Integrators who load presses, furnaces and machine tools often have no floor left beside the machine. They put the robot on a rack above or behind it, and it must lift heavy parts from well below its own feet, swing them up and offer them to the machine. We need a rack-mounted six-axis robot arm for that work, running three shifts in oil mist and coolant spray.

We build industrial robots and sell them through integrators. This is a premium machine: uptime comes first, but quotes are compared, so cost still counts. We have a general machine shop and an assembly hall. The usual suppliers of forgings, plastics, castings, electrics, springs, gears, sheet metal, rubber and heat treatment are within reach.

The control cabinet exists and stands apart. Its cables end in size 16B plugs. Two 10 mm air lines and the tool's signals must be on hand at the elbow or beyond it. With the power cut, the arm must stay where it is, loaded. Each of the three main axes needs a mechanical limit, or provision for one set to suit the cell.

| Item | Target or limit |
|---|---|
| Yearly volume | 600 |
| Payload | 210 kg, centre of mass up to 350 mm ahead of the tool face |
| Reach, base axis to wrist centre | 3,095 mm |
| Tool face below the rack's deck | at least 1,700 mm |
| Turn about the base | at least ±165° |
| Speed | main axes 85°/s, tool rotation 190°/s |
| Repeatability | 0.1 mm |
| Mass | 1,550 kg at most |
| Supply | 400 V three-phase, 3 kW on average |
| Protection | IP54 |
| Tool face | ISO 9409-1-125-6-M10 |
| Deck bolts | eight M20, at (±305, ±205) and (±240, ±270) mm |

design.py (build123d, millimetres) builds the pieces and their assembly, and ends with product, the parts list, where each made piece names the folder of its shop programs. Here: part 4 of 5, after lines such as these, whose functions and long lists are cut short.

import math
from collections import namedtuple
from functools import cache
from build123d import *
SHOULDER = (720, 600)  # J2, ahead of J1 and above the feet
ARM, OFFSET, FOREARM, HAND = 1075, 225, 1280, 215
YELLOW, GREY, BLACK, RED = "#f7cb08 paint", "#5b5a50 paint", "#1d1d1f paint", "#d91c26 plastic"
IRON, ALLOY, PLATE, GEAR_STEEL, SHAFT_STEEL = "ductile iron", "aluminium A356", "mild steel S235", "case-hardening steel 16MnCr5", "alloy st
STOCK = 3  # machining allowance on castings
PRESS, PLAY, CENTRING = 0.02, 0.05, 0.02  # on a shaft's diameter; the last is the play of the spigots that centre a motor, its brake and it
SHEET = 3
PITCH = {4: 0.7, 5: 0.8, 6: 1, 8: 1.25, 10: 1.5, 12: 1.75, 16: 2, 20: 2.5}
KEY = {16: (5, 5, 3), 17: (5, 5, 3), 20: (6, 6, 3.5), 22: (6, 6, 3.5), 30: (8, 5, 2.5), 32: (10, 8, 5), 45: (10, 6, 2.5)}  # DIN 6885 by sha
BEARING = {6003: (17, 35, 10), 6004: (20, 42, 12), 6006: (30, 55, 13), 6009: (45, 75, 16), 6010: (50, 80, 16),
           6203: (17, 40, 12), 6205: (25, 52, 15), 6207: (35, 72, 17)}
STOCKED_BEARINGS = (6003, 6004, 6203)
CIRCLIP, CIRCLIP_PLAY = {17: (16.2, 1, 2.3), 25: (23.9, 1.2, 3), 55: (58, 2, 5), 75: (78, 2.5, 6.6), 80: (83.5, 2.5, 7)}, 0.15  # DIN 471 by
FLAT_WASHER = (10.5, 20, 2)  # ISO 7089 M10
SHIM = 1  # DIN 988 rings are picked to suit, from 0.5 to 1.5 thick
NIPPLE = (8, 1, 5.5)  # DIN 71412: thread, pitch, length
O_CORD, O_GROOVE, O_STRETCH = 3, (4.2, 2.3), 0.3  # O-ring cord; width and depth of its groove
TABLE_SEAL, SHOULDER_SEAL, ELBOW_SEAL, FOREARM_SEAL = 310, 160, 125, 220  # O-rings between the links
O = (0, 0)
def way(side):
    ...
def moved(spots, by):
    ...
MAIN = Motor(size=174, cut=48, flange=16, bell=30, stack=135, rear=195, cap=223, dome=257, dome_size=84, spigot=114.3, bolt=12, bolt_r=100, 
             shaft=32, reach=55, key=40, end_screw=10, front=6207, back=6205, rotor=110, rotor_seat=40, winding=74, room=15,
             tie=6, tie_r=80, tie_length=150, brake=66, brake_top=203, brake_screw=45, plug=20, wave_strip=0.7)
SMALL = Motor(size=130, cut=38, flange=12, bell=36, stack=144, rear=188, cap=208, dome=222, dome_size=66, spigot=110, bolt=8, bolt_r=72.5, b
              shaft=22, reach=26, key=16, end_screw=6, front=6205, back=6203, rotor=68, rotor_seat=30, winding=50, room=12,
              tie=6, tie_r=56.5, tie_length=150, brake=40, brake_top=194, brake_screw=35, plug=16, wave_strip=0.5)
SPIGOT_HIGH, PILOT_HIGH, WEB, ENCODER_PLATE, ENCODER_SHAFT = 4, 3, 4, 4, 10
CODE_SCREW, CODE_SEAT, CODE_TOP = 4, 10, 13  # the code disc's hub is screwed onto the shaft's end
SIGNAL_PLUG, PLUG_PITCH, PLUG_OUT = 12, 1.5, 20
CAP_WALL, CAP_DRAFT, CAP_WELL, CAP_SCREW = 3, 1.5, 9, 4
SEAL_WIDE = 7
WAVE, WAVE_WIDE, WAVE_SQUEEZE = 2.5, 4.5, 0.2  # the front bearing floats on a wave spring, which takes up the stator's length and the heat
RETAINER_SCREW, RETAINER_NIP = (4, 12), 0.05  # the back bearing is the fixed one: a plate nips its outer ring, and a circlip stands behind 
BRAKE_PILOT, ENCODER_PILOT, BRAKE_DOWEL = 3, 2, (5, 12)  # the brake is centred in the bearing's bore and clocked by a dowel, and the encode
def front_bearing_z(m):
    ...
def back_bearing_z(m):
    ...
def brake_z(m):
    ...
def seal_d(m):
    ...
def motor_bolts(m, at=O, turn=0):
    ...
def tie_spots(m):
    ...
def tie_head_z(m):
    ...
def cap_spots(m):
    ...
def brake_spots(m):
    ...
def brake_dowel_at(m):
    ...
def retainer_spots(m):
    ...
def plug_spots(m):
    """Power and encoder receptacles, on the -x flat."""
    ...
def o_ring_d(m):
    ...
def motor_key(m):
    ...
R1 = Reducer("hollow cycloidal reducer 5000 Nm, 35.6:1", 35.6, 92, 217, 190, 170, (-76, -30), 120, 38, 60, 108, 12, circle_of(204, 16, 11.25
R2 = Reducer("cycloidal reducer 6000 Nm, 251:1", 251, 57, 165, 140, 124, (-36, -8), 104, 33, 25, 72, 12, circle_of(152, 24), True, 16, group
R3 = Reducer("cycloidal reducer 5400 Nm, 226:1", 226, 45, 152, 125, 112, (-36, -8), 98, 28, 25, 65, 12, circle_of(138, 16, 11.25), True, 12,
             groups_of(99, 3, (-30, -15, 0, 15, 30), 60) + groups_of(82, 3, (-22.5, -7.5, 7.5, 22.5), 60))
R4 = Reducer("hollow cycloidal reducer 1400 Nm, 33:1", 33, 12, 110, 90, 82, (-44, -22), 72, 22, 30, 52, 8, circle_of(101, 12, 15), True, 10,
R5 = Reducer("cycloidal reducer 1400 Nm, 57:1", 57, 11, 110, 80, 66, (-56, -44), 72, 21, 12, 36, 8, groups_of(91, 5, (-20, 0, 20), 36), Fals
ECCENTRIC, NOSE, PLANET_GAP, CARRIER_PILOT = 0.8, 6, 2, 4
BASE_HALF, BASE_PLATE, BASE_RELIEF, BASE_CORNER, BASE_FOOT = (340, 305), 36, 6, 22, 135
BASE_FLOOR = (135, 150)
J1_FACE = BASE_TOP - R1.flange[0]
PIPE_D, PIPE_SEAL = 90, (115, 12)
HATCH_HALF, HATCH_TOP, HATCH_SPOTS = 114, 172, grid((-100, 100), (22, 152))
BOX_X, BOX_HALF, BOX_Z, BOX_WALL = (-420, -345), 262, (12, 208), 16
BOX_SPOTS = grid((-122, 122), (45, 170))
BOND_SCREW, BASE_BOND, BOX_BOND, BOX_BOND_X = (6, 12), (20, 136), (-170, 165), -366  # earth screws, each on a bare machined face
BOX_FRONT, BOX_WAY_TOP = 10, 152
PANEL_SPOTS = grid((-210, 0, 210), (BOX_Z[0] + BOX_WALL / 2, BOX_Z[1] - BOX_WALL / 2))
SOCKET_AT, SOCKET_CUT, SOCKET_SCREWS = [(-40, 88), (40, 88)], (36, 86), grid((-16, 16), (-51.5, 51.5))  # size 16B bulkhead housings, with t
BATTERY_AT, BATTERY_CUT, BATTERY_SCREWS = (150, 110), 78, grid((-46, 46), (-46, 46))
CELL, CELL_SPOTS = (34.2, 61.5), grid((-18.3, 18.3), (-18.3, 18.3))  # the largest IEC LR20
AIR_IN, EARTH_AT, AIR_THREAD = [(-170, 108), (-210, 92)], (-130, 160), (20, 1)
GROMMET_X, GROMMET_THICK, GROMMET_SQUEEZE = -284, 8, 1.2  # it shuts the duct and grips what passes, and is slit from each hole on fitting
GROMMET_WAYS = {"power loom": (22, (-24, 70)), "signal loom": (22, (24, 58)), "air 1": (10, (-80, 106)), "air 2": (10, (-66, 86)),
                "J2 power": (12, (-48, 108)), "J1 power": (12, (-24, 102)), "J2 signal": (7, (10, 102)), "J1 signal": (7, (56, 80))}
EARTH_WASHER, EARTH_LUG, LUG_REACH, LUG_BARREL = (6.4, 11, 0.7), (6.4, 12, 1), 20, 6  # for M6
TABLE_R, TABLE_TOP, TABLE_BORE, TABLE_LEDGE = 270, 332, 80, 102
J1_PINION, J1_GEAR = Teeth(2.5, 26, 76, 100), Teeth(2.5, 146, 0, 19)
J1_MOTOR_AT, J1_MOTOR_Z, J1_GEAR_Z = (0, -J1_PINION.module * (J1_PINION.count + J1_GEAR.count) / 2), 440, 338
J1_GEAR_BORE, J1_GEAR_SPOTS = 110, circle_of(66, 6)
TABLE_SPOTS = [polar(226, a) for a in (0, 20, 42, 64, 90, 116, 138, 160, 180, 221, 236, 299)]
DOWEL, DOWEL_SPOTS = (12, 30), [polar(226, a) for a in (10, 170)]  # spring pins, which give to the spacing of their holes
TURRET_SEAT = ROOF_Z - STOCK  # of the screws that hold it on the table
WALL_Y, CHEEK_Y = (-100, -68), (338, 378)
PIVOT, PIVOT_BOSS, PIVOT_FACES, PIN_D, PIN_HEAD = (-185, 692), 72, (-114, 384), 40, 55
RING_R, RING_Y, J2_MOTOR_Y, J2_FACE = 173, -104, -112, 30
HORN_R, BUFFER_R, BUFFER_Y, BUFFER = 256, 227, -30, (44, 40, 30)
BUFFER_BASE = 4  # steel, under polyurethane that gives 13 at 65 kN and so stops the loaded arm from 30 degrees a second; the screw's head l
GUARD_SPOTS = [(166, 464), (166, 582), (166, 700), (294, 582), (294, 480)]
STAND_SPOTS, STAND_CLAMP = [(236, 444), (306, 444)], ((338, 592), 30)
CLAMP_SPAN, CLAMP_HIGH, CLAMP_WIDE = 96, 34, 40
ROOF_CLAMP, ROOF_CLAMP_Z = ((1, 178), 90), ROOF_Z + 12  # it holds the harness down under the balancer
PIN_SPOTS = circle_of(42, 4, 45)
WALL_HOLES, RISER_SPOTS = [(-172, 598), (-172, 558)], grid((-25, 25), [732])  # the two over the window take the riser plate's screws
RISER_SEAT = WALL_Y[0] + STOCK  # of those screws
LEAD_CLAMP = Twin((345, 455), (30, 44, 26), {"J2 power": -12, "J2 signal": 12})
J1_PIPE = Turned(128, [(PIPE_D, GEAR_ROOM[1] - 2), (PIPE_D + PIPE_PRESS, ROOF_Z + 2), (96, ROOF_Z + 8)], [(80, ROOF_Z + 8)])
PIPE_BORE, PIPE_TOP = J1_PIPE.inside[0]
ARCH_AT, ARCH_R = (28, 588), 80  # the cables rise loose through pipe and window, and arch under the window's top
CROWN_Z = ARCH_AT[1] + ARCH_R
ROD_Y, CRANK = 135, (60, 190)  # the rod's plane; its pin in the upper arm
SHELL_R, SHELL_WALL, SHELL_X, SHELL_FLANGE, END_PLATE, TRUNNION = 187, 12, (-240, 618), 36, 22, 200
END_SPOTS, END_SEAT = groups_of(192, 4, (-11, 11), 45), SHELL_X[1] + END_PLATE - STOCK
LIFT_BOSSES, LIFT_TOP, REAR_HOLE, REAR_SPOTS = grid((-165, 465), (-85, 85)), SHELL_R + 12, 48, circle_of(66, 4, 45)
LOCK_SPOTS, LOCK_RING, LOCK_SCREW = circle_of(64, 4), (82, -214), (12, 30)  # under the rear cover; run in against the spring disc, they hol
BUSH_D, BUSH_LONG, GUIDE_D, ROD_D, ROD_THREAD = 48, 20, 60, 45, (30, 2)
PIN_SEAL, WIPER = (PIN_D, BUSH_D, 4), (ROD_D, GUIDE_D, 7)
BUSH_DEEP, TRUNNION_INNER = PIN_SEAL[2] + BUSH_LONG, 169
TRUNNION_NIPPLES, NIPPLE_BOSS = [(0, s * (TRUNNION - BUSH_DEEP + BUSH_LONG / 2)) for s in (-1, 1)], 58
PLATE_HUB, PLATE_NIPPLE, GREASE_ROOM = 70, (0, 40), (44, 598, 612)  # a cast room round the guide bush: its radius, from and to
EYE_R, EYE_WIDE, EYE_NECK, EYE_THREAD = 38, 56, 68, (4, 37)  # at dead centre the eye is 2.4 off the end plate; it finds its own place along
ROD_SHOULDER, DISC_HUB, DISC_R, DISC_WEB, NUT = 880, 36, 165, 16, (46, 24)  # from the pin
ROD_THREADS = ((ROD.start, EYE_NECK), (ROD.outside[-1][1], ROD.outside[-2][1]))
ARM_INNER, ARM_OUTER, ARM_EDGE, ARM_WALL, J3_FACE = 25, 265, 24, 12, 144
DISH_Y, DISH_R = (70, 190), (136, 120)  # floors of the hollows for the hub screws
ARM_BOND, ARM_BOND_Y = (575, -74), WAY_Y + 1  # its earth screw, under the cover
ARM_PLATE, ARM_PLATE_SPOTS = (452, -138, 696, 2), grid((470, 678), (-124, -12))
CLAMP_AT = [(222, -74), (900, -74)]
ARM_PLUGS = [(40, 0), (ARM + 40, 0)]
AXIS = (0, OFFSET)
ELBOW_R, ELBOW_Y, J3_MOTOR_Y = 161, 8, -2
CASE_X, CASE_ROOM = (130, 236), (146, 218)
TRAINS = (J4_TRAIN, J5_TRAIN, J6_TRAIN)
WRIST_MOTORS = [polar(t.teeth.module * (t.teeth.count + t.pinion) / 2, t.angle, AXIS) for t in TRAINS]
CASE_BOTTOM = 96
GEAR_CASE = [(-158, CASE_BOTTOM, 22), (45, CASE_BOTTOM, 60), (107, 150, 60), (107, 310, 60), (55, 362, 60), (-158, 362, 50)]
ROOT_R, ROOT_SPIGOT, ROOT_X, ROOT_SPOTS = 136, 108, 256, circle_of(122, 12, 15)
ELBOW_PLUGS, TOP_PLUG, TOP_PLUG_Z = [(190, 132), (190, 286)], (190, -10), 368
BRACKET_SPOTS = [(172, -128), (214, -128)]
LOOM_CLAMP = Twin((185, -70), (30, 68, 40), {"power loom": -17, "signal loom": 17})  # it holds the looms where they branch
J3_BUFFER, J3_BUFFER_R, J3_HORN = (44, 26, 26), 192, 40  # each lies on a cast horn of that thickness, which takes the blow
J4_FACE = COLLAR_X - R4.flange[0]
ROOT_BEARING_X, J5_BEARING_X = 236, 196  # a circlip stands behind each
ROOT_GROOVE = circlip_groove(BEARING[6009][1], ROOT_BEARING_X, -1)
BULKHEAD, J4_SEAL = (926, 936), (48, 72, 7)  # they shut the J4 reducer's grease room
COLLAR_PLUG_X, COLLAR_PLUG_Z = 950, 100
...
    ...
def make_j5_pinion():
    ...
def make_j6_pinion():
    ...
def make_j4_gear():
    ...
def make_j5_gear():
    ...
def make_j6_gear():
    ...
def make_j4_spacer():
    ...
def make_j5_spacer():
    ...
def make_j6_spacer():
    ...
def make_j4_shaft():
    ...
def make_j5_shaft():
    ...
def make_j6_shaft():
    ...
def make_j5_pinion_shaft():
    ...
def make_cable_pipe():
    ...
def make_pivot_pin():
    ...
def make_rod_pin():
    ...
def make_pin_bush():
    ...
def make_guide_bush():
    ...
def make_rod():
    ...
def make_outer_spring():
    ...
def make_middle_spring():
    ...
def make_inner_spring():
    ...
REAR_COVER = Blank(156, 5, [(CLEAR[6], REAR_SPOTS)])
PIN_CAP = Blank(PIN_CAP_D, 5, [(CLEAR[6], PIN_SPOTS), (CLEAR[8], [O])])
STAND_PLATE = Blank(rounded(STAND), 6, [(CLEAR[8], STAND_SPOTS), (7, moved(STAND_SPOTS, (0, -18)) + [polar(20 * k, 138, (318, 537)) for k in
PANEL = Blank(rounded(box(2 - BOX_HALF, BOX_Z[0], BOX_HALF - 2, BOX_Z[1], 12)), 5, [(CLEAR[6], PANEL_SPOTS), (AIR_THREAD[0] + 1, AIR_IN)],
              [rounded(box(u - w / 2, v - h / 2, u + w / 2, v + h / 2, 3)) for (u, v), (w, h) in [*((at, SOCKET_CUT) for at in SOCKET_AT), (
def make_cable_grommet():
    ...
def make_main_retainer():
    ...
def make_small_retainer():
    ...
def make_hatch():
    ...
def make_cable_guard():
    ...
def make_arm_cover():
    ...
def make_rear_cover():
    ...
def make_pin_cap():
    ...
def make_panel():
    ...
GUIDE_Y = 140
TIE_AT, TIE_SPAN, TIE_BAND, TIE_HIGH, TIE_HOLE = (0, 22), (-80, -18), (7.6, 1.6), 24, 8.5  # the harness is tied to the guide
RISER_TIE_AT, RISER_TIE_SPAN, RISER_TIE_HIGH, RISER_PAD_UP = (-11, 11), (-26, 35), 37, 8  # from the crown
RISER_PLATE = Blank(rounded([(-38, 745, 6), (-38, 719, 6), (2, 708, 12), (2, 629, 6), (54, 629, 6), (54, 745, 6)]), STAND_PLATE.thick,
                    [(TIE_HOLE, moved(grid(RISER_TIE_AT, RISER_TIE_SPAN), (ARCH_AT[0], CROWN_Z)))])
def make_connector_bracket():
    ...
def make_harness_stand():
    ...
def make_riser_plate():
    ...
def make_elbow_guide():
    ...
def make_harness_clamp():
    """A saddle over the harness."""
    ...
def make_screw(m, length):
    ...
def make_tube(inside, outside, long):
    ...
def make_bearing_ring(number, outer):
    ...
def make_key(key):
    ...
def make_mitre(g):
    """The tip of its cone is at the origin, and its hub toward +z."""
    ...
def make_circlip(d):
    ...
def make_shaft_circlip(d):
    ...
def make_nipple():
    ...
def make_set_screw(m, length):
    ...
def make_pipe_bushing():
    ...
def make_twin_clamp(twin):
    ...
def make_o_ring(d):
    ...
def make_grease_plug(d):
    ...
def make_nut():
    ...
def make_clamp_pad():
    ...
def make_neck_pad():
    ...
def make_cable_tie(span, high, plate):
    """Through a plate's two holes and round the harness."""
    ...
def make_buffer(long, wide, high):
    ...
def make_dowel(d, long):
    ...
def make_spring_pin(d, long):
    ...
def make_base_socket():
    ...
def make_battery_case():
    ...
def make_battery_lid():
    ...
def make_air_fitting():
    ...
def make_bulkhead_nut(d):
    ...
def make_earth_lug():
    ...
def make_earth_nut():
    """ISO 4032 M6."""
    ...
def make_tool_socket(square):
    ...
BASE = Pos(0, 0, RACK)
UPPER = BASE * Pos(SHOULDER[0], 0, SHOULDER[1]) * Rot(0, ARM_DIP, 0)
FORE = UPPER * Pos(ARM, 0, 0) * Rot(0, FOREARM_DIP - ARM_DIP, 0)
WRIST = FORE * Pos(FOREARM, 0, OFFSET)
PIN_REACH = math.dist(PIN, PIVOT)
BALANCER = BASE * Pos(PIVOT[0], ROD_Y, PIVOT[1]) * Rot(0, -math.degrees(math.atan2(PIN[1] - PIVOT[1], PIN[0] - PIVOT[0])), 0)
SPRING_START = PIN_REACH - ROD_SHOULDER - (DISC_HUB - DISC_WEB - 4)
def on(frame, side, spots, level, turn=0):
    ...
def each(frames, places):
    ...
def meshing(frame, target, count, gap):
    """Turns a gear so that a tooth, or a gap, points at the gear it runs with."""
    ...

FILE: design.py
def mated(frame, other, count):
    """Turns a gear into mesh with its like, as that one stands."""
    p = (other.inverse() * frame * Pos(0, 0, 1)).position
    return meshing(frame, other * Pos(0, 0, 1), count, 1) * Rot(0, 0, math.degrees(math.atan2(p.Y, p.X)))


if __name__ == "__main__":
    pieces, bodies, copies = {}, {"base": []}, {}

    def made(name, material, finish, **more):
        pieces[name] = {"folder": name.lower().replace(" ", "_"), "material": material, "finish": finish, **more}
        return name

    def bought(name, what, finish=None, material="steel C45", **more):
        pieces[name] = {"bought": what, **({"finish": finish, "material": material} if finish else {}), **more}
        return name

    def fit(name, shape, body, places):
        """The copies of a piece at its places, on one body or on one for each place."""
        places = places if isinstance(places, list) else [places]
        owners = [body] if isinstance(body, str) else body
        copies[name] = [f"{name}-{k + 1}" for k in range(len(places))]
        for k, copy in enumerate(copies[name]):
            bodies.setdefault(owners[k * len(owners) // len(places)], []).append(copy)
        return [place * shape for place in places]

    def screws(name, m, length, body, places):
        return fit(bought(name, f"ISO4762 M{m}x{length}", "blackened steel"), make_screw(m, length), body, places)

    def bearing(name, number, body, places):
        d, big, wide = BEARING[number]
        what = f"BEARING {number}" if number in STOCKED_BEARINGS else f"ball bearing {number}-2RS {d}x{big}x{wide}"
        return fit(bought(name, what, "steel", "bearing steel 100Cr6"), make_bearing_ring(number, name.endswith("outer")), body, places)

    def tube(name, what, sizes, finish, material, body, places):
        return fit(bought(name, what + " {:g}x{:g}x{:g}".format(*sizes), finish, material), make_tube(*sizes), body, places)

    def o_ring(name, d, body, places):
        """Each place is on the face that holds the groove, with z out of it."""
        return fit(bought(name, f"ORING {d}x{O_CORD}"), make_o_ring(d), body, each(places, [Pos(0, 0, -O_GROOVE[1] / 2)]))

    def keys(name, key, body, places):
        return fit(bought(name, "parallel key DIN 6885 {}x{}x{}".format(*KEY[key.shaft][:2], key.long), "steel"), make_key(key), body, places)

    def thread(male, d, start, end, pitch=0, spots=(O,)):
        return [{"male": male, "d": d, "pitch": pitch or PITCH[d], "from": [*s, start], "to": [*s, end]} for s in spots]

    def screw_plugs(name, body, places):
        return fit(bought(name, "screw plug DIN 908 M12x1.5", "blackened steel", threads=thread(True, 12, 0, -9.6, PLUG_PITCH)), make_grease_plug(12), body, places)

    def unit(name, r, share, finish="steel", **more):
        return bought(name, r.name, finish, "bearing steel 100Cr6", grams=round(r.kg * share * 1000), **more)

    def case(j, r, body, frame):
        taps = {"threads": thread(False, 5, *r.flange, spots=COVER_SPOTS)} if r is R5 else {}
        return fit(unit(f"{j} reducer case", r, 0.27, "blackened steel", **taps), make_reducer_case(r), body, frame)

    def carrier(j, r, body, frame):
        taps = {} if r is R5 else {"threads": thread(False, r.out_m, 0, -carrier_tap_depth(r), spots=r.out_spots)}
        return fit(unit(f"{j} reducer carrier", r, 0.45, "blackened steel", **taps), make_reducer_carrier(r), body, frame)

    def main_bearings(j, r, body, frame):
        return fit(unit(f"{j} main bearing", r, 0.013), make_main_bearing(r), body, [frame * Pos(0, 0, main_bearing(r, k)[2]) for k in (0, 1)])

    def discs(j, r, body, frame):
        return fit(unit(f"{j} cycloid disc", r, 0.06), make_cycloid_disc(r), body, [frame * Pos(s * ECCENTRIC, 0, r.plate - r.length + k * disc_wide(r)) for k, s in enumerate((-1, 1))])

    def cranks(j, r, body, frame):
        return fit(unit(f"{j} crankshaft", r, 0.019), make_crankshaft(r), body, [frame * Pos(*s) for s in crank_spots(r)])

    def case_screws(j, r, length, body, frame):
        return screws(f"{j} case screw", r.case_m, length, body, on(frame, "+Z", r.case_spots, r.flange[1] - r.sunk * (r.case_m + 1)))

    def case_screws_behind(j, r, length, body, frame):
        return screws(f"{j} case screw", r.case_m, length, body, on(frame, "-Z", r.case_spots, r.flange[0]))

    def mitre(name, g, body, places, **more):
        what = f"hardened straight mitre gear, module {g.module}, {g.count} teeth, hub {g.back - g.front} long, bore splined with {g.spline.count} teeth of module {g.spline.module}"
        return fit(bought(name, what, "steel", GEAR_STEEL, **more), make_mitre(g), body, places)

    def end_washers(name, m, outside, body, places):
        return tube(name, "shaft end washer", ({6: 6.4, 8: 8.4, 10: 10.5}[m], outside, WASHER), "blackened steel", "steel C45", body, places)

    def shims(name, inside, outside, body, places):
        return tube(name, "shim ring DIN 988", (inside, outside, SHIM), "steel", "spring steel", body, places)

    def circlip(name, d, body, place):
        return fit(bought(name, f"internal circlip DIN 472 {d}x{CIRCLIP[d][1]}", "blackened steel", "spring steel", flexible=True), make_circlip(d), body, place)

    def seals(name, sizes, body, places):
        return tube(name, "lip seal NBR", sizes, "black rubber", "rubber NBR", body, places)

    def stop_buffers(name, sizes, body, places):
        return fit(bought(name, "polyurethane stop buffer 95 Shore A on a steel base, {}x{}x{}".format(*sizes), "black plastic", "TPU"), make_buffer(*sizes), body, places)

    def cable_ties(name, sizes, body, frame, spots):
        return fit(bought(name, "cable tie 7.6x300", "black plastic", "PA6", flexible=True), make_cable_tie(*sizes), body, [frame * Pos(x, 0, 0) for x in spots])

    def rubber_pad(name, body, place):
        return fit(bought(name, "self-adhesive rubber pad {}x{}x{}".format(*NECK_PAD), "black rubber", "rubber NBR"), make_neck_pad(), body, place)

    def twin_clamp(name, twin, body, place):
        return fit(bought(name, "twin clamp for cables of {} and {} mm".format(*(GROMMET_WAYS[cable][0] for cable in twin.ways)), "black plastic", "PA6"), make_twin_clamp(twin), body, place)

    # reducers, output face first
    J1, J2, J3 = BASE * Pos(0, 0, J1_FACE), BASE * standing("+Y", SHOULDER, J2_FACE), FORE * standing("+Y", O, J3_FACE)
    J2_OUT, J3_OUT = UPPER * standing("+Y", O, J2_FACE), UPPER * standing("+Y", (ARM, 0), J3_FACE)
    J4, J5, J6 = FORE * standing("+X", AXIS, J4_FACE), WRIST * standing("+Y", O, BARREL_Y[0]), WRIST * standing("+X", O, J6_FACE)

    # motors: the frame of each, and of its rotor as it stands in mesh
    main_motors = [BASE * standing("+Z", J1_MOTOR_AT, J1_MOTOR_Z), BASE * standing("-Y", SHOULDER, J2_MOTOR_Y), FORE * standing("-Y", O, J3_MOTOR_Y, 90)]
    small_motors = [FORE * standing("-X", s, CASE_X[0], angle) for s, angle in zip(WRIST_MOTORS, (0, 0, -90))]
    SHAFTS = FORE * standing("+X", AXIS, 0)
    j1_gear = meshing(BASE * Pos(0, 0, J1_GEAR_Z), main_motors[0], J1_GEAR.count, 0)
    main_rotors = [meshing(main_motors[0], j1_gear, J1_PINION.count, 1), *main_motors[1:]]
    small_rotors = [meshing(m, SHAFTS, t.pinion, 1) for m, t in zip(small_motors, TRAINS)]
    shafts = [meshing(SHAFTS, m, t.teeth.count, 0) for m, t in zip(small_motors, TRAINS)]
    steadies = [shafts[1] * Pos(0, 0, z) for z in (STEADY_X[0] - STEADY[2], STEADY_X[1])]
    Motors = namedtuple("Motors", "m frames on rotors spin rating kg own")  # own: each of the three, with the length of its shaft
    MOTORS = {"Main": Motors(MAIN, main_motors, ["turret", "turret", "elbow"], main_rotors, ["J1 rotor", "J2 rotor", "J3 rotor"], "5.5 kW 400 V, 30 Nm", (12.4, 6.8, 3), (J1_MOTOR, MAIN, MAIN)),
              "Small": Motors(SMALL, small_motors, ["elbow"] * 3, small_rotors, ["J4 rotor", "J5 rotor", "J6 rotor"], "2.5 kW 400 V, 12 Nm", (8.3, 2.4, 0.7), (J4_MOTOR, J5_MOTOR, SMALL))}
    PLUG_TURNS = (90, 180)

    def motor_piece(size, piece):
        """One kind of piece for the three motors of a size."""
        m, frames, fixed, rotors, spin, rating, kg, own = MOTORS[size]
        name, main = f"{size} {piece}", size == "Main"
        frameless, brake, encoder = f"frameless AC servo motor {rating}, with thermal protector", f"spring-applied brake 90 V DC, {50 if main else 16} Nm, {m.brake * 2} mm", f"absolute encoder 5 V, {m.dome_size - 18} mm"
        if piece == "flange":
            return fit(made(name, ALLOY, BLACK), make_main_flange() if main else make_small_flange(), fixed, frames)
        if piece == "rear housing":
            return fit(made(name, ALLOY, BLACK), make_main_rear() if main else make_small_rear(), fixed, frames)
        if piece == "cap":
            return fit(made(name, "PBT-GF30", RED), make_main_cap() if main else make_small_cap(), fixed, frames)
        if piece == "retainer":
            return fit(made(name, PLATE, "blackened steel"), make_main_retainer() if main else make_small_retainer(), fixed, each(frames, [Pos(0, 0, back_bearing_z(m) - SHEET)]))
        if piece == "retainer screw":
            return screws(name, *RETAINER_SCREW, fixed, each(frames, [standing("-Z", s, back_bearing_z(m) - SHEET) for s in retainer_spots(m)]))
        if piece == "circlip":
            d, _, wide = BEARING[m.back]
            what = bought(name, f"external circlip DIN 471 {d}x{CIRCLIP[d][1]}", "blackened steel", "spring steel", flexible=True)
            return fit(what, make_shaft_circlip(d), spin, each(rotors, [Pos(0, 0, back_bearing_z(m) + wide)]))
        if piece == "brake dowel":
            return fit(bought(name, "ISO2338 {}x{}".format(*BRAKE_DOWEL)), make_dowel(*BRAKE_DOWEL), fixed, each(frames, [Pos(*brake_dowel_at(m), brake_z(m) - BRAKE_DOWEL[1] / 2)]))
        if piece == "wave spring":
            what = bought(name, f"wave spring for bearing {m.front}, strip {m.wave_strip}, 4 high", "blackened steel", "spring steel", flexible=True)
            return fit(what, make_wave_spring(m), fixed, each(frames, [Pos(0, 0, front_bearing_z(m) - WAVE)]))
        if piece in ("stator", "brake", "encoder"):
            what, shape, grams = {"stator": (frameless, make_stator, kg[0] * 1000), "brake": (brake, make_brake, kg[2] * 1000), "encoder": (encoder, make_encoder, 220)}[piece]
            return fit(bought(name, what, BLACK, grams=grams), shape(m), fixed, frames)
        if piece in ("rotor", "brake disc", "code disc"):
            what, shape, grams = {"rotor": (frameless, make_rotor, kg[1] * 1000), "brake disc": (brake, make_brake_disc, kg[2] * 110), "code disc": (encoder, make_code_disc, 25)}[piece]
            return fit(bought(name, what, "steel", grams=round(grams)), shape(m), spin, rotors)
        if "bearing" in piece:
            number, z = (m.front, front_bearing_z(m)) if "front" in piece else (m.back, back_bearing_z(m))
            return bearing(name, number, fixed if "outer" in piece else spin, each(frames, [Pos(0, 0, z)]))
        if piece == "code screw":
            return screws(name, CODE_SCREW, 10, spin, each(rotors, [Pos(0, 0, m.brake_top + CODE_TOP)]))
        if piece.endswith("screw"):
            d, long, spots, z = {"tie screw": (m.tie, m.tie_length, tie_spots(m), tie_head_z(m)), "brake screw": (4, m.brake_screw, brake_spots(m), m.brake_top + ENCODER_PLATE),
                                 "cap screw": (CAP_SCREW, 12, cap_spots(m), m.rear + CAP_WALL), "motor screw": (m.bolt, m.bolt_length, motor_bolts(m), m.flange)}[piece]
            return screws(name, d, long, fixed, each(frames, [Pos(*s, z) for s in spots]))
        if piece.endswith("plug"):
            k, d = (0, m.plug) if "power" in piece else (1, SIGNAL_PLUG)
            what = bought(name, f"angled keyed {piece} and receptacle M{d}", "black plastic", "PA6", threads=thread(True, d, 0, -9, PLUG_PITCH))
            return fit(what, make_plug(d), fixed, each(frames, [standing("-X", plug_spots(m)[k], -m.size / 2, PLUG_TURNS[k])]))
        if piece == "seal":
            return seals(name, (BEARING[m.front][0], seal_d(m), SEAL_WIDE), fixed, each(frames, [Pos(0, 0, 1 - SPIGOT_HIGH)]))
        if piece == "O-ring":
            return o_ring(name, o_ring_d(m), fixed, each(frames, [Rot(180, 0, 0)]))
        return keys(name, motor_key(m)._replace(z=0), spin, [rotor * Pos(0, 0, motor_key(one).z) for rotor, one in zip(rotors, own)])

    # pinions sit on the shoulders of the motor shafts, and the two sun gears on their ends
    pinions = each([main_rotors[0], *small_rotors], [Pos(0, 0, -SPIGOT_HIGH) * Rot(180, 0, 0)])
    pinion_ends = [place * Pos(0, 0, pinion(m, t).inside[0][1]) for place, m, t in zip(pinions, (MAIN, SMALL, SMALL, SMALL), (J1_PINION, *map(wrist_pinion_teeth, TRAINS)))]
    WASHER = 3
    suns = each(main_rotors[1:], [Pos(0, 0, -MAIN.reach) * Rot(180, 0, 0)])
    j1_input = j1_gear * Pos(0, 0, J1_FACE - J1_GEAR_Z)
    # in the wrist each shaft has its origin at the tip of its mitre's cone
    j5_pinion, j6_pinion = each(shafts[1:], [Pos(0, 0, FOREARM) * Rot(180, 0, 0)])
    sleeves = on(WRIST, "+Y", [(x, 0) for x in CROSS_X], 0)
    cross = [mated(sleeves[0], j6_pinion, J6_MITRE.count)]
    cross.append(mated(sleeves[1], cross[0], CHEEK_GEAR.count))
    j5_input, j6_input = mated(WRIST * standing("-Y", O, 0), j5_pinion, J5_MITRE.count), mated(WRIST * standing("+X", O, CROSS_X[1]), cross[1], J6_MITRE.count)
    CROSS = ["upper cross shaft", "lower cross shaft"]
    j6_mitres, J6_MITRED = [j6_pinion, *cross, j6_input], ["J6 shaft", *CROSS, "J6 input"]
    j5_end, j6_ends = j5_input * standing("-Z", O, J5_OUT_MITRE.front), each(j6_mitres, [standing("-Z", O, J6_MITRE.front)])
    set_screws = [standing(side, (0, J5_SET_Z), way(side) * (J5_PINION_SHAFT.outside[1][0] / 2 + J5_SET_SCREW[1])) for side in ("+X", "-X")]
    set_threads = [{"male": False, "d": J5_SET_SCREW[0], "pitch": PITCH[J5_SET_SCREW[0]], "from": [s * J5_MITRE.hub / 2, 0, J5_SET_Z], "to": [s * J5_PILOT[0] / 2, 0, J5_SET_Z]} for s in (1, -1)]
    sleeve_bearings = each(sleeves, [Pos(0, 0, z) for z in (SLEEVE.start, SLEEVE.inside[1][1])])
    wrist_bearings = [WRIST * standing("-X", O, -z) for z in J5_BEARINGS_Z]
    TOOL = WRIST * standing("+X", O, 0)
    ROD_AT, EYE = BALANCER * standing("-X", O, PIN_REACH), BALANCER * standing("+Y", (PIN_REACH, 0), 0)
    SPRINGS_AT = BALANCER * standing("+X", O, SPRING_START)
    PANEL_X = BOX_X[0] - PANEL.thick
    earth = BASE * standing("+X", EARTH_AT, BOX_X[0], 0)
    bonds, BONDED = [BASE * standing("-X", BASE_BOND, BOX_X[1], 180), BASE * standing("-X", BOX_BOND, BOX_BOND_X), UPPER * standing("+Y", ARM_BOND, ARM_BOND_Y)], ["base", "base", "upper arm"]
    HATCH_Y = -BASE_HALF[1] - 2
    pins = [BASE * standing("-Y", PIVOT, PIVOT_FACES[0]), BASE * standing("+Y", PIVOT, PIVOT_FACES[1])]
    rod_pin, PINNED = UPPER * standing("+Y", CRANK, ARM_OUTER), ["turret", "turret", "upper arm"]
    trunnions = on(BALANCER, "-Y", [O], -TRUNNION, 90) + on(BALANCER, "+Y", [O], TRUNNION, 90) + on(EYE, "-Z", [O], -EYE_WIDE / 2) + on(EYE, "+Z", [O], EYE_WIDE / 2)
    nipples = [*on(BALANCER, "+Z", TRUNNION_NIPPLES, NIPPLE_BOSS), BALANCER * standing("+X", PLATE_NIPPLE, SHELL_X[1] + END_PLATE), EYE * standing("-Y", O, -EYE_R - 2)]
    buffers, elbow_buffers = [BASE * buffer_place(k) for k in (0, 1)], [FORE * elbow_buffer_place(k) for k in (0, 1)]
    lead_clamp, loom_clamp = BASE * standing("-Y", LEAD_CLAMP.at, WALL_Y[0]), FORE * standing("-Z", LOOM_CLAMP.at, CASE_BOTTOM)
    clamps = [BASE * standing("-Y", STAND_CLAMP[0], CHEEK_Y[1], STAND_CLAMP[1]), *on(UPPER, "+Y", CLAMP_AT, ARM_OUTER), BASE * standing("+Z", ROOF_CLAMP[0], ROOF_CLAMP_Z, ROOF_CLAMP[1])]
    CLAMPED = ["turret", "upper arm", "upper arm", "turret"]
    guide = FORE * standing("-Y", (ROOT_X, OFFSET), GUIDE_Y, 90)
    crown = BASE * standing("+Y", (ARCH_AT[0], CROWN_Z), WALL_Y[1], 180)

    sockets, battery = on(BASE, "-X", SOCKET_AT, PANEL_X), BASE * standing("-X", BATTERY_AT, PANEL_X)
    grease_plugs = [BASE * standing("-Y", (0, 398), J1_MOTOR_AT[1] - 70), *(UPPER * standing("+Y", s, y + STOCK) for s, y in zip(ARM_PLUGS, DISH_Y)),
                    *on(FORE, "-Y", ELBOW_PLUGS, GEAR_CASE[0][0] - 6), WRIST * standing("-Y", FORK_PLUG, FORK_Y[0])]
    wrist_plugs = [FORE * standing("+Z", TOP_PLUG, TOP_PLUG_Z), *(FORE * standing(side, (COLLAR_PLUG_X, 0), OFFSET + way(side) * COLLAR_PLUG_Z) for side in ("+Z", "-Z")),
                   *on(WRIST, "-Z", BARREL_PLUGS, BARREL_FLAT), *on(WRIST, "-Z", CHEEK_PLUGS, -FORK_HALF - 1)]
    socket_thread, air_thread = (SOCKET_THREAD, 0, -22, PLUG_PITCH), (AIR_THREAD[0], 0, -12, AIR_THREAD[1])

    assembly = Compound(children=[
        *fit(made("Base", IRON, GREY), make_base(), "base", BASE),  # Base
        *fit(made("Connector box", ALLOY, GREY), make_connector_box(), "base", BASE),  # Connector box
        *screws("Box screw", 8, 25, "base", on(BASE, "-X", BOX_SPOTS, BOX_X[1] - BOX_FRONT)),  # Box screw
        *fit(made("Panel", PLATE, GREY), make_panel(), "base", BASE * standing("+X", O, PANEL_X)),  # Panel
        *screws("Panel screw", 6, 16, "base", on(BASE, "-X", PANEL_SPOTS, PANEL_X)),  # Panel screw
        *fit(bought("Base socket", "heavy-duty connector size 16B with modular insert, 500 V 40 A", "#8d9094 paint", ALLOY, grams=380), make_base_socket(), "base", sockets),  # Base socket
        *screws("Socket screw", 4, 10, "base", each(sockets, [Pos(*s, 4) for s in SOCKET_SCREWS])),  # Socket screw
        *fit(bought("Battery case", "battery case for 4 LR20 cells", "black plastic", "ABS"), make_battery_case(), "base", battery),  # Battery case
        *fit(bought("Cell", "alkaline cell LR20 1.5 V", "steel", grams=140), make_tube(0, *CELL), "base", [battery * Pos(*s, 4 - CELL[1]) for s in CELL_SPOTS]),  # Cell
        *fit(bought("Battery lid", "lid of the battery case", "black plastic", "ABS"), make_battery_lid(), "base", battery * Pos(0, 0, 4)),  # Battery lid
        *screws("Battery screw", 4, 16, "base", [battery * Pos(*s, 10) for s in BATTERY_SCREWS]),  # Battery screw
        *screws("Earth screw", 6, 16, "base", on(BASE, "-X", [EARTH_AT], PANEL_X)),  # Earth screw
        *tube("Earth washer", "serrated lock washer DIN 6798", EARTH_WASHER, "zinc steel", "spring steel", ["base", *BONDED], [earth, *bonds]),  # Earth washer
        *fit(bought("Earth lug", "crimp ring lug DIN 46234 6-6", "nickel", "copper"), make_earth_lug(), ["base", *BONDED], each([earth, *bonds], [Pos(0, 0, EARTH_WASHER[2])])),  # Earth lug
        *screws("Bonding screw", *BOND_SCREW, BONDED, each(bonds, [Pos(0, 0, EARTH_WASHER[2] + EARTH_LUG[2])])),  # Bonding screw
        *fit(bought("Earth nut", "ISO4032 M6"), make_earth_nut(), "base", earth * Pos(0, 0, EARTH_WASHER[2] + EARTH_LUG[2])),  # Earth nut
        *fit(bought("Air fitting", "bulkhead push-in union M20x1 for 10 mm tube", "nickel", "brass C360", threads=thread(True, *air_thread)), make_air_fitting(), ["base", "elbow"], on(BASE, "-X", AIR_IN, PANEL_X) + on(FORE, "-Y", AIR_OUT, CONNECTOR_Y)),  # Air fitting
        *fit(made("Cable grommet", "rubber NBR", "black rubber"), make_cable_grommet(), "base", BASE * standing("+X", O, GROMMET_X)),  # Cable grommet
        *fit(made("Hatch", PLATE, GREY), make_hatch(), "base", BASE * standing("-Y", O, HATCH_Y)),  # Hatch
        *screws("Hatch screw", 8, 12, "base", on(BASE, "-Y", HATCH_SPOTS, HATCH_Y - SHEET)),  # Hatch screw
        *seals("Pipe seal", (PIPE_D, *PIPE_SEAL), "base", BASE * Pos(0, 0, BASE_FLOOR[1] - PIPE_SEAL[1])),  # Pipe seal
        *case("J1", R1, "base", J1),  # J1 reducer case
        *main_bearings("J1", R1, "base", J1),  # J1 main bearing
        *carrier("J1", R1, "turret", J1),  # J1 reducer carrier
        *discs("J1", R1, "turret", J1),  # J1 cycloid disc
        *cranks("J1", R1, "turret", J1),  # J1 crankshaft
        *case_screws("J1", R1, 65, "base", J1),  # J1 case screw
        *fit(unit("J1 input", R1, 0.08, threads=thread(False, 8, J1_GEAR_Z - J1_FACE, J1_GEAR_Z - J1_FACE - 20, spots=J1_GEAR_SPOTS)), make_j1_input(), "J1 gear", j1_input),  # J1 input
        *fit(made("Table", IRON, YELLOW), make_table(), "turret", BASE),  # Table
        *o_ring("Table O-ring", TABLE_SEAL, "turret", on(BASE, "-Z", [O], J1_FACE)),  # Table O-ring
        *screws("Table screw", 16, 45, "turret", on(BASE, "+Z", R1.out_spots, TABLE_TOP - 17)),  # Table screw
        *fit(bought("Dowel", "slotted spring pin ISO 8752 {}x{}".format(*DOWEL), "blackened steel", "spring steel"), make_spring_pin(*DOWEL), "turret", on(BASE, "+Z", DOWEL_SPOTS, TABLE_TOP - DOWEL[1] / 2)),  # Dowel
        *fit(made("J1 gear", SHAFT_STEEL, "steel"), make_j1_gear(), "J1 gear", j1_gear),  # J1 gear
        *screws("J1 gear screw", 8, 25, "J1 gear", on(j1_gear, "+Z", J1_GEAR_SPOTS, J1_GEAR.end - J1_GEAR_SINK)),  # J1 gear screw
        *fit(made("Turret", IRON, YELLOW), make_turret(), "turret", BASE),  # Turret
        *screws("Turret screw", 16, 80, "turret", on(BASE, "+Z", TABLE_SPOTS, TURRET_SEAT)),  # Turret screw
        *fit(made("Cable pipe", "steel C45", "blackened steel"), make_cable_pipe(), "turret", BASE),  # Cable pipe
        *fit(bought("Pipe bushing", f"push-in cable bushing for a hole of {PIPE_BORE}", "black plastic", "PA6"), make_pipe_bushing(), "turret", [BASE * Pos(0, 0, J1_PIPE.start), BASE * standing("-Z", O, PIPE_TOP)]),  # Pipe bushing
        *fit(made("Riser plate", PLATE, YELLOW), make_riser_plate(), "turret", BASE * standing("-Y", O, WALL_Y[1] + RISER_PLATE.thick)),  # Riser plate
        *screws("Riser screw", 6, 35, "turret", on(BASE, "-Y", RISER_SPOTS, RISER_SEAT)),  # Riser screw
        *rubber_pad("Riser pad", "turret", crown * Pos(0, RISER_PAD_UP, -NECK_PAD[2])),  # Riser pad
        *cable_ties("Riser tie", (RISER_TIE_SPAN, RISER_TIE_HIGH, RISER_PLATE.thick), "turret", crown, RISER_TIE_AT),  # Riser tie
        *twin_clamp("Lead clamp", LEAD_CLAMP, "turret", lead_clamp),  # Lead clamp
        *screws("Lead clamp screw", 6, 35, "turret", lead_clamp * Pos(0, 0, LEAD_CLAMP.size[2])),  # Lead clamp screw
        *fit(made("Cable guard", PLATE, YELLOW), make_cable_guard(), "turret", BASE * standing("-Y", O, WALL_Y[0])),  # Cable guard
        *screws("Guard screw", 8, 12, "turret", on(BASE, "-Y", GUARD_SPOTS, WALL_Y[0] - SHEET)),  # Guard screw
        *fit(made("Harness stand", PLATE, YELLOW), make_harness_stand(), "turret", BASE * standing("-Y", O, CHEEK_Y[1] + STAND_PLATE.thick)),  # Harness stand
        *screws("Stand screw", 8, 16, "turret", on(BASE, "+Y", STAND_SPOTS, CHEEK_Y[1] + STAND_PLATE.thick)),  # Stand screw
        *fit(made("Harness clamp", PLATE, YELLOW), make_harness_clamp(), CLAMPED, clamps),  # Harness clamp
        *fit(bought("Clamp pad", "self-adhesive sponge rubber strip 40x15, 50 long", "black rubber", "foam"), make_clamp_pad(), CLAMPED, clamps),  # Clamp pad
        *screws("Clamp screw", 6, 10, CLAMPED, each(clamps, [Pos(0, s * CLAMP_SPAN / 2, SHEET) for s in (-1, 1)])),  # Clamp screw
        *stop_buffers("Shoulder buffer", BUFFER, "turret", buffers),  # Shoulder buffer
        *screws("Shoulder buffer screw", 8, 16, "turret", each(buffers, [Pos(0, 0, BUFFER_BASE)])),  # Shoulder buffer screw
        *case("J2", R2, "turret", J2),  # J2 reducer case
        *main_bearings("J2", R2, "turret", J2),  # J2 main bearing
        *carrier("J2", R2, "upper arm", J2_OUT),  # J2 reducer carrier
        *discs("J2", R2, "upper arm", J2_OUT),  # J2 cycloid disc
        *cranks("J2", R2, "upper arm", J2_OUT),  # J2 crankshaft
        *case_screws("J2", R2, 35, "turret", J2),  # J2 case screw
        *fit(unit("J2 sun gear", R2, 0.025), make_sun_gear(), "J2 rotor", suns[0]),  # J2 sun gear
        *fit(made("Upper arm", IRON, YELLOW), make_upper_arm(), "upper arm", UPPER),  # Upper arm
        *o_ring("Shoulder O-ring", SHOULDER_SEAL, "upper arm", on(UPPER, "-Y", [O], J2_FACE)),  # Shoulder O-ring
        *o_ring("Elbow O-ring", ELBOW_SEAL, "upper arm", on(UPPER, "-Y", [(ARM, 0)], J3_FACE)),  # Elbow O-ring
        *screws("Shoulder screw", 16, 70, "upper arm", on(UPPER, "+Y", R2.out_spots, DISH_Y[0])),  # Shoulder screw
        *screws("Elbow screw", 12, 65, "upper arm", on(UPPER, "+Y", moved(R3.out_spots, (ARM, 0)), DISH_Y[1])),  # Elbow screw
        *fit(made("Arm cover", PLATE, YELLOW), make_arm_cover(), "upper arm", UPPER * standing("-Y", O, ARM_OUTER + SHEET)),  # Arm cover
        *screws("Arm cover screw", 6, 16, "upper arm", on(UPPER, "+Y", ARM_PLATE_SPOTS, ARM_OUTER + SHEET)),  # Arm cover screw
        *fit(made("Balancer shell", IRON, YELLOW), make_balancer_shell(), "shell", BALANCER),  # Balancer shell
        *fit(made("End plate", IRON, YELLOW), make_end_plate(), "shell", BALANCER),  # End plate
        *screws("End plate screw", 12, 40, "shell", on(BALANCER, "+X", END_SPOTS, END_SEAT)),  # End plate screw
        *fit(made("Guide bush", "phosphor bronze", "bronze"), make_guide_bush(), "shell", BALANCER * standing("+X", O, SHELL_X[1] - PLATE_HUB)),  # Guide bush
        *tube("Rod wiper", "rod wiper NBR", WIPER, "black rubber", "rubber NBR", "shell", BALANCER * standing("+X", O, SHELL_X[1] + END_PLATE - WIPER[2])),  # Rod wiper
        *fit(bought("Lock screw", "ISO4026 M{}x{}".format(*LOCK_SCREW), "blackened steel"), make_set_screw(*LOCK_SCREW), "shell", on(BALANCER, "-X", LOCK_SPOTS, SHELL_X[0] - 1)),  # Lock screw
        *fit(made("Rear cover", PLATE, YELLOW), make_rear_cover(), "shell", BALANCER * standing("-X", O, SHELL_X[0] - 2)),  # Rear cover
        *screws("Rear cover screw", 6, 16, "shell", on(BALANCER, "-X", REAR_SPOTS, SHELL_X[0] - 2 - REAR_COVER.thick)),  # Rear cover screw
        *fit(made("Outer spring", "spring steel", "blackened steel"), make_outer_spring(), "rod", SPRINGS_AT),  # Outer spring
        *fit(made("Middle spring", "spring steel", "blackened steel"), make_middle_spring(), "rod", SPRINGS_AT),  # Middle spring
        *fit(made("Inner spring", "spring steel", "blackened steel"), make_inner_spring(), "rod", SPRINGS_AT),  # Inner spring
        *fit(made("Rod", SHAFT_STEEL, "chrome", threads=[t for z in ROD_THREADS for t in thread(True, ROD_THREAD[0], *z, ROD_THREAD[1])]), make_rod(), "rod", ROD_AT),  # Rod
        *fit(made("Rod eye", IRON, "blackened steel", threads=[{"male": False, "d": ROD_THREAD[0], "pitch": ROD_THREAD[1], "from": [EYE_THREAD[0] - EYE_NECK, 0, 0], "to": [EYE_THREAD[1] - EYE_NECK, 0, 0]}]), make_rod_eye(), "rod", EYE),  # Rod eye
        *fit(made("Spring disc", IRON, "cast iron"), make_spring_disc(), "rod", ROD_AT * Pos(0, 0, ROD_SHOULDER)),  # Spring disc
        *fit(bought("Rod nut", "prevailing-torque nut ISO 7042 M30x2", "zinc steel", threads=thread(False, ROD_THREAD[0], 0, NUT[1], ROD_THREAD[1])), make_nut(), "rod", ROD_AT * Pos(0, 0, ROD_SHOULDER + DISC_HUB)),  # Rod nut
        *fit(made("Pin bush", "phosphor bronze", "bronze"), make_pin_bush(), ["shell", "rod"], each(trunnions, [Pos(0, 0, -BUSH_DEEP)])),  # Pin bush
        *seals("Pin seal", PIN_SEAL, ["shell", "rod"], each(trunnions, [Pos(0, 0, -PIN_SEAL[2])])),  # Pin seal
        *fit(bought("Grease nipple", "grease nipple DIN 71412 A M8x1", "zinc steel", threads=thread(True, NIPPLE[0], 0, -NIPPLE[2], NIPPLE[1])), make_nipple(), ["shell"] * 3 + ["rod"], nipples),  # Grease nipple
        *fit(made("Pivot pin", SHAFT_STEEL, "steel"), make_pivot_pin(), "turret", pins),  # Pivot pin
        *fit(made("Rod pin", SHAFT_STEEL, "steel"), make_rod_pin(), "upper arm", rod_pin),  # Rod pin
        *fit(made("Pin cap", PLATE, "blackened steel"), make_pin_cap(), PINNED, [*pins, rod_pin]),  # Pin cap
        *screws("Pin screw", 8, 20, PINNED, each([*pins, rod_pin], [Pos(0, 0, PIN_CAP.thick)])),  # Pin screw
        *screws("Pin cap screw", 6, 16, PINNED, each([*pins, rod_pin], [Pos(*s, PIN_CAP.thick) for s in PIN_SPOTS])),  # Pin cap screw
        *case("J3", R3, "elbow", J3),  # J3 reducer case
        *main_bearings("J3", R3, "elbow", J3),  # J3 main bearing
        *carrier("J3", R3, "upper arm", J3_OUT),  # J3 reducer carrier
        *discs("J3", R3, "upper arm", J3_OUT),  # J3 cycloid disc
        *cranks("J3", R3, "upper arm", J3_OUT),  # J3 crankshaft
        *case_screws("J3", R3, 35, "elbow", J3),  # J3 case screw
        *fit(unit("J3 sun gear", R3, 0.03), make_sun_gear(), "J3 rotor", suns[1]),  # J3 sun gear
        *screws("Sun gear screw", MAIN.end_screw, 50, ["J2 rotor", "J3 rotor"], each(suns, [Pos(0, 0, INPUT_GRIP)])),  # Sun gear screw
        *fit(made("Elbow housing", IRON, YELLOW), make_elbow_housing(), "elbow", FORE),  # Elbow housing
        *stop_buffers("Elbow buffer", J3_BUFFER, "elbow", elbow_buffers),  # Elbow buffer
        *screws("Elbow buffer screw", 8, 16, "elbow", each(elbow_buffers, [Pos(0, 0, BUFFER_BASE)])),  # Elbow buffer screw
        *twin_clamp("Loom clamp", LOOM_CLAMP, "elbow", loom_clamp),  # Loom clamp
        *screws("Loom clamp screw", 6, 50, "elbow", loom_clamp * Pos(0, 0, LOOM_CLAMP.size[2])),  # Loom clamp screw
        *fit(made("Connector bracket", PLATE, YELLOW), make_connector_bracket(), "elbow", FORE * standing("+Y", (0, CASE_BOTTOM), CONNECTOR_Y, 180)),  # Connector bracket
        *screws("Bracket screw", 6, 12, "elbow", on(FORE, "-Z", BRACKET_SPOTS, CASE_BOTTOM - SHEET)),  # Bracket screw
        *fit(bought("Tool socket", "rectangular tool socket with cap, M32", "#8d9094 paint", ALLOY, grams=180, threads=thread(True, *socket_thread)), make_tool_socket(True), "elbow", on(FORE, "-Y", TOOL_SOCKETS, CONNECTOR_Y)),  # Tool socket
        *fit(bought("Round socket", "round 24-way tool socket with cap, M32", "#8d9094 paint", ALLOY, grams=150, threads=thread(True, *socket_thread)), make_tool_socket(False), "elbow", on(FORE, "-Y", [ROUND_SOCKET_AT], CONNECTOR_Y)),  # Round socket
        *fit(bought("Socket nut", "lock nut M32x1.5", "nickel", "brass C360", threads=thread(False, SOCKET_THREAD, 0, 6, PLUG_PITCH)), make_bulkhead_nut(SOCKET_THREAD), "elbow", on(FORE, "+Y", [*TOOL_SOCKETS, ROUND_SOCKET_AT], CONNECTOR_Y + SHEET)),  # Socket nut
        *fit(bought("Air nut", "lock nut M20x1", "nickel", "brass C360", threads=thread(False, AIR_THREAD[0], 0, 6, AIR_THREAD[1])), make_bulkhead_nut(AIR_THREAD[0]), ["base", "elbow"], on(BASE, "+X", AIR_IN, BOX_X[0]) + on(FORE, "+Y", AIR_OUT, CONNECTOR_Y + SHEET)),  # Air nut
        *o_ring("Forearm O-ring", FOREARM_SEAL, "elbow", on(FORE, "+X", [AXIS], CASE_X[1])),  # Forearm O-ring
        *fit(made("Forearm", ALLOY, YELLOW), make_forearm(), "elbow", FORE * Pos(0, 0, OFFSET)),  # Forearm
        *circlip("J4 circlip", BEARING[6009][1], "elbow", SHAFTS * Pos(0, 0, ROOT_GROOVE.start)),  # J4 circlip
        *seals("J4 seal", J4_SEAL, "elbow", SHAFTS * Pos(0, 0, BULKHEAD[1] - J4_SEAL[2])),  # J4 seal
        *fit(made("Elbow guide", PLATE, YELLOW), make_elbow_guide(), "elbow", guide),  # Elbow guide
        *cable_ties("Cable tie", (TIE_SPAN, TIE_HIGH, SHEET), "elbow", guide, TIE_AT),  # Cable tie
        *screws("Guide screw", 6, 14, "elbow", on(SHAFTS, "+Z", GUIDE_SPOTS, ROOT_X + SHEET)),  # Guide screw
        *fit(bought("Forearm washer", "ISO7089 M10"), make_tube(*FLAT_WASHER), "elbow", on(SHAFTS, "+Z", ROOT_SPOTS, ROOT_X)),  # Forearm washer
        *screws("Forearm screw", 10, 40, "elbow", on(SHAFTS, "+Z", ROOT_SPOTS, ROOT_X + FLAT_WASHER[2])),  # Forearm screw
        *motor_piece("Main", "flange"),  # Main flange
        *motor_piece("Main", "rear housing"),  # Main rear housing
        *motor_piece("Main", "cap"),  # Main cap
        *fit(made("J1 motor shaft", SHAFT_STEEL, "steel"), make_j1_motor_shaft(), "J1 rotor", main_rotors[0]),  # J1 motor shaft
        *fit(made("Main shaft", SHAFT_STEEL, "steel"), make_main_shaft(), ["J2 rotor", "J3 rotor"], main_rotors[1:]),  # Main shaft
        *motor_piece("Main", "wave spring"),  # Main wave spring
        *motor_piece("Main", "stator"),  # Main stator
        *motor_piece("Main", "rotor"),  # Main rotor
        *motor_piece("Main", "brake"),  # Main brake
        *motor_piece("Main", "brake disc"),  # Main brake disc
        *motor_piece("Main", "encoder"),  # Main encoder
        *motor_piece("Main", "code disc"),  # Main code disc
        *motor_piece("Main", "front bearing inner"),  # Main front bearing inner
        *motor_piece("Main", "front bearing outer"),  # Main front bearing outer
        *motor_piece("Main", "back bearing inner"),  # Main back bearing inner
        *motor_piece("Main", "back bearing outer"),  # Main back bearing outer
        *motor_piece("Main", "retainer"),  # Main retainer
        *motor_piece("Main", "retainer screw"),  # Main retainer screw
        *motor_piece("Main", "circlip"),  # Main circlip
        *motor_piece("Main", "brake dowel"),  # Main brake dowel
        *motor_piece("Main", "seal"),  # Main seal
        *motor_piece("Main", "O-ring"),  # Main O-ring
        *motor_piece("Main", "key"),  # Main key
        *motor_piece("Main", "power plug"),  # Main power plug
        *motor_piece("Main", "signal plug"),  # Main signal plug
        *motor_piece("Main", "tie screw"),  # Main tie screw
        *motor_piece("Main", "brake screw"),  # Main brake screw
        *motor_piece("Main", "code screw"),  # Main code screw
        *motor_piece("Main", "cap screw"),  # Main cap screw
        *motor_piece("Main", "motor screw"),  # Main motor screw
        *motor_piece("Small", "flange"),  # Small flange
        *motor_piece("Small", "rear housing"),  # Small rear housing
        *motor_piece("Small", "cap"),  # Small cap
        *fit(made("J4 motor shaft", SHAFT_STEEL, "steel"), make_j4_motor_shaft(), "J4 rotor", small_rotors[0]),  # J4 motor shaft
        *fit(made("J5 motor shaft", SHAFT_STEEL, "steel"), make_j5_motor_shaft(), "J5 rotor", small_rotors[1]),  # J5 motor shaft
        *fit(made("Small shaft", SHAFT_STEEL, "steel"), make_small_shaft(), "J6 rotor", small_rotors[2]),  # Small shaft
        *motor_piece("Small", "wave spring"),  # Small wave spring
        *motor_piece("Small", "stator"),  # Small stator
        *motor_piece("Small", "rotor"),  # Small rotor
        *motor_piece("Small", "brake"),  # Small brake
        *motor_piece("Small", "brake disc"),  # Small brake disc
        *motor_piece("Small", "encoder"),  # Small encoder
        *motor_piece("Small", "code disc"),  # Small code disc
        *motor_piece("Small", "front bearing inner"),  # Small front bearing inner
        *motor_piece("Small", "front bearing outer"),  # Small front bearing outer
        *motor_piece("Small", "back bearing inner"),  # Small back bearing inner
        *motor_piece("Small", "back bearing outer"),  # Small back bearing outer
        *motor_piece("Small", "retainer"),  # Small retainer
        *motor_piece("Small", "retainer screw"),  # Small retainer screw
        *motor_piece("Small", "circlip"),  # Small circlip
        *motor_piece("Small", "brake dowel"),  # Small brake dowel
        *motor_piece("Small", "seal"),  # Small seal
        *motor_piece("Small", "O-ring"),  # Small O-ring
        *motor_piece("Small", "key"),  # Small key
        *motor_piece("Small", "power plug"),  # Small power plug
        *motor_piece("Small", "signal plug"),  # Small signal plug
        *motor_piece("Small", "tie screw"),  # Small tie screw
        *motor_piece("Small", "brake screw"),  # Small brake screw
        *motor_piece("Small", "code screw"),  # Small code screw
        *motor_piece("Small", "cap screw"),  # Small cap screw
        *motor_piece("Small", "motor screw"),  # Small motor screw

        *fit(made("J1 pinion", GEAR_STEEL, "steel"), make_j1_pinion(), "J1 rotor", pinions[0]),  # J1 pinion
        *fit(made("J4 pinion", GEAR_STEEL, "steel"), make_j4_pinion(), "J4 rotor", pinions[1]),  # J4 pinion
        *fit(made("J5 pinion", GEAR_STEEL, "steel"), make_j5_pinion(), "J5 rotor", pinions[2]),  # J5 pinion
        *fit(made("J6 pinion", GEAR_STEEL, "steel"), make_j6_pinion(), "J6 rotor", pinions[3]),  # J6 pinion
        *end_washers("Main end washer", MAIN.end_screw, MAIN.shaft + 8, "J1 rotor", pinion_ends[0]),  # Main end washer
        *end_washers("Small end washer", SMALL.end_screw, SMALL.shaft + 8, MOTORS["Small"].spin, pinion_ends[1:]),  # Small end washer
        *screws("J1 pinion screw", MAIN.end_screw, 25, "J1 rotor", pinion_ends[0] * Pos(0, 0, WASHER)),  # J1 pinion screw
        *screws("J4 pinion screw", SMALL.end_screw, 16, "J4 rotor", pinion_ends[1] * Pos(0, 0, WASHER)),  # J4 pinion screw
        *screws("J5 pinion screw", SMALL.end_screw, 16, "J5 rotor", pinion_ends[2] * Pos(0, 0, WASHER)),  # J5 pinion screw
        *screws("J6 pinion screw", SMALL.end_screw, 16, "J6 rotor", pinion_ends[3] * Pos(0, 0, WASHER)),  # J6 pinion screw
        *fit(made("J4 gear", GEAR_STEEL, "steel"), make_j4_gear(), "J4 shaft", shafts[0]),  # J4 gear
        *fit(made("J4 shaft", SHAFT_STEEL, "steel"), make_j4_shaft(), "J4 shaft", shafts[0]),  # J4 shaft
        *fit(made("J4 spacer", "steel C45", "steel"), make_j4_spacer(), "J4 shaft", shafts[0] * Pos(0, 0, J4_HUB_X)),  # J4 spacer
        *keys("J4 gear key", SHAFT_KEYS["J4"][0], "J4 shaft", shafts[0]),  # J4 gear key
        *keys("J4 end key", SHAFT_KEYS["J4"][1], "J4 shaft", shafts[0]),  # J4 end key
        *fit(made("J5 gear", GEAR_STEEL, "steel"), make_j5_gear(), "J5 shaft", shafts[1]),  # J5 gear
        *fit(made("J5 shaft", SHAFT_STEEL, "steel"), make_j5_shaft(), "J5 shaft", shafts[1]),  # J5 shaft
        *fit(made("J5 spacer", "steel C45", "steel"), make_j5_spacer(), "J5 shaft", shafts[1] * Pos(0, 0, J5_HUB_X)),  # J5 spacer
        *fit(bought("Steady bush", "PTFE-lined wrapped bush ISO 3547 {}x{}x{}".format(*STEADY), "bronze", "phosphor bronze"), make_tube(STEADY[0], STEADY[1] + PRESS, STEADY[2]), "J5 shaft", steadies),  # Steady bush
        *keys("J5 gear key", SHAFT_KEYS["J5"][0], "J5 shaft", shafts[1]),  # J5 gear key
        *keys("J5 end key", SHAFT_KEYS["J5"][1], "J5 shaft", shafts[1]),  # J5 end key
        *fit(made("J6 gear", GEAR_STEEL, "steel"), make_j6_gear(), "J6 shaft", shafts[2]),  # J6 gear
        *fit(made("J6 shaft", SHAFT_STEEL, "steel"), make_j6_shaft(), "J6 shaft", shafts[2]),  # J6 shaft
        *fit(made("J6 spacer", "steel C45", "steel"), make_j6_spacer(), "J6 shaft", shafts[2] * Pos(0, 0, CASE_ROOM[0])),  # J6 spacer
        *keys("J6 gear key", SHAFT_KEYS["J6"][0], "J6 shaft", shafts[2]),  # J6 gear key
        *keys("J6 end key", SHAFT_KEYS["J6"][1], "J6 shaft", shafts[2]),  # J6 end key
        *bearing("J4 shaft bearing inner", 6009, "J4 shaft", SHAFTS * Pos(0, 0, ROOT_BEARING_X)),  # J4 shaft bearing inner
        *bearing("J4 shaft bearing outer", 6009, "elbow", SHAFTS * Pos(0, 0, ROOT_BEARING_X)),  # J4 shaft bearing outer
        *bearing("J5 shaft bearing inner", 6006, "J5 shaft", SHAFTS * Pos(0, 0, J5_BEARING_X)),  # J5 shaft bearing inner
        *bearing("J5 shaft bearing outer", 6006, "J4 shaft", SHAFTS * Pos(0, 0, J5_BEARING_X)),  # J5 shaft bearing outer
        *circlip("J5 circlip", BEARING[6006][1], "J4 shaft", SHAFTS * Pos(0, 0, J4_GEAR.grooves[0].start)),  # J5 circlip
        *bearing("J6 shaft bearing inner", 6003, "J6 shaft", SHAFTS * Pos(0, 0, CASE_ROOM[0] - BEARING[6003][2])),  # J6 shaft bearing inner
        *bearing("J6 shaft bearing outer", 6003, "elbow", SHAFTS * Pos(0, 0, CASE_ROOM[0] - BEARING[6003][2])),  # J6 shaft bearing outer
        *case("J4", R4, "elbow", J4),  # J4 reducer case
        *main_bearings("J4", R4, "elbow", J4),  # J4 main bearing
        *carrier("J4", R4, "wrist", J4),  # J4 reducer carrier
        *discs("J4", R4, "wrist", J4),  # J4 cycloid disc
        *cranks("J4", R4, "wrist", J4),  # J4 crankshaft
        *case_screws("J4", R4, 30, "elbow", J4),  # J4 case screw
        *fit(unit("J4 input", R4, 0.08), make_j4_input(), "J4 shaft", shafts[0] * Pos(0, 0, J4_FACE)),  # J4 input
        *fit(made("Wrist body", IRON, YELLOW), make_wrist_body(), "wrist", WRIST),  # Wrist body
        *rubber_pad("Neck pad", "wrist", WRIST * Pos(NECK_PAD_X, 0, NECK[1])),  # Neck pad
        *screws("Wrist screw", 10, 50, "wrist", on(WRIST, "+X", R4.out_spots, WRIST_FLANGE[1])),  # Wrist screw
        *fit(made("J5 pinion shaft", SHAFT_STEEL, "steel"), make_j5_pinion_shaft(), "J5 shaft", j5_pinion),  # J5 pinion shaft
        *mitre("J5 bevel pinion", J5_MITRE, "J5 shaft", j5_pinion, threads=set_threads),  # J5 bevel pinion
        *fit(bought("J5 set screw", "ISO4026 M{}x{}".format(*J5_SET_SCREW), "blackened steel"), make_set_screw(*J5_SET_SCREW), "J5 shaft", each([j5_pinion], set_screws)),  # J5 set screw
        *shims("J5 pinion shim", 40, 50, "J5 shaft", j5_pinion * Pos(0, 0, J5_MITRE.back)),  # J5 pinion shim
        *bearing("J5 pinion bearing inner", 6010, "J5 shaft", wrist_bearings),  # J5 pinion bearing inner
        *bearing("J5 pinion bearing outer", 6010, "wrist", wrist_bearings),  # J5 pinion bearing outer
        *shims("Wrist shim", 63, 80, "wrist", WRIST * standing("+X", O, WRIST_CIRCLIP_X)),  # Wrist shim
        *circlip("Wrist circlip", BEARING[6010][1], "wrist", WRIST * standing("-X", O, WRIST_CIRCLIP_X)),  # Wrist circlip
        *mitre("J5 bevel gear", J5_OUT_MITRE, "J5 input", j5_input),  # J5 bevel gear
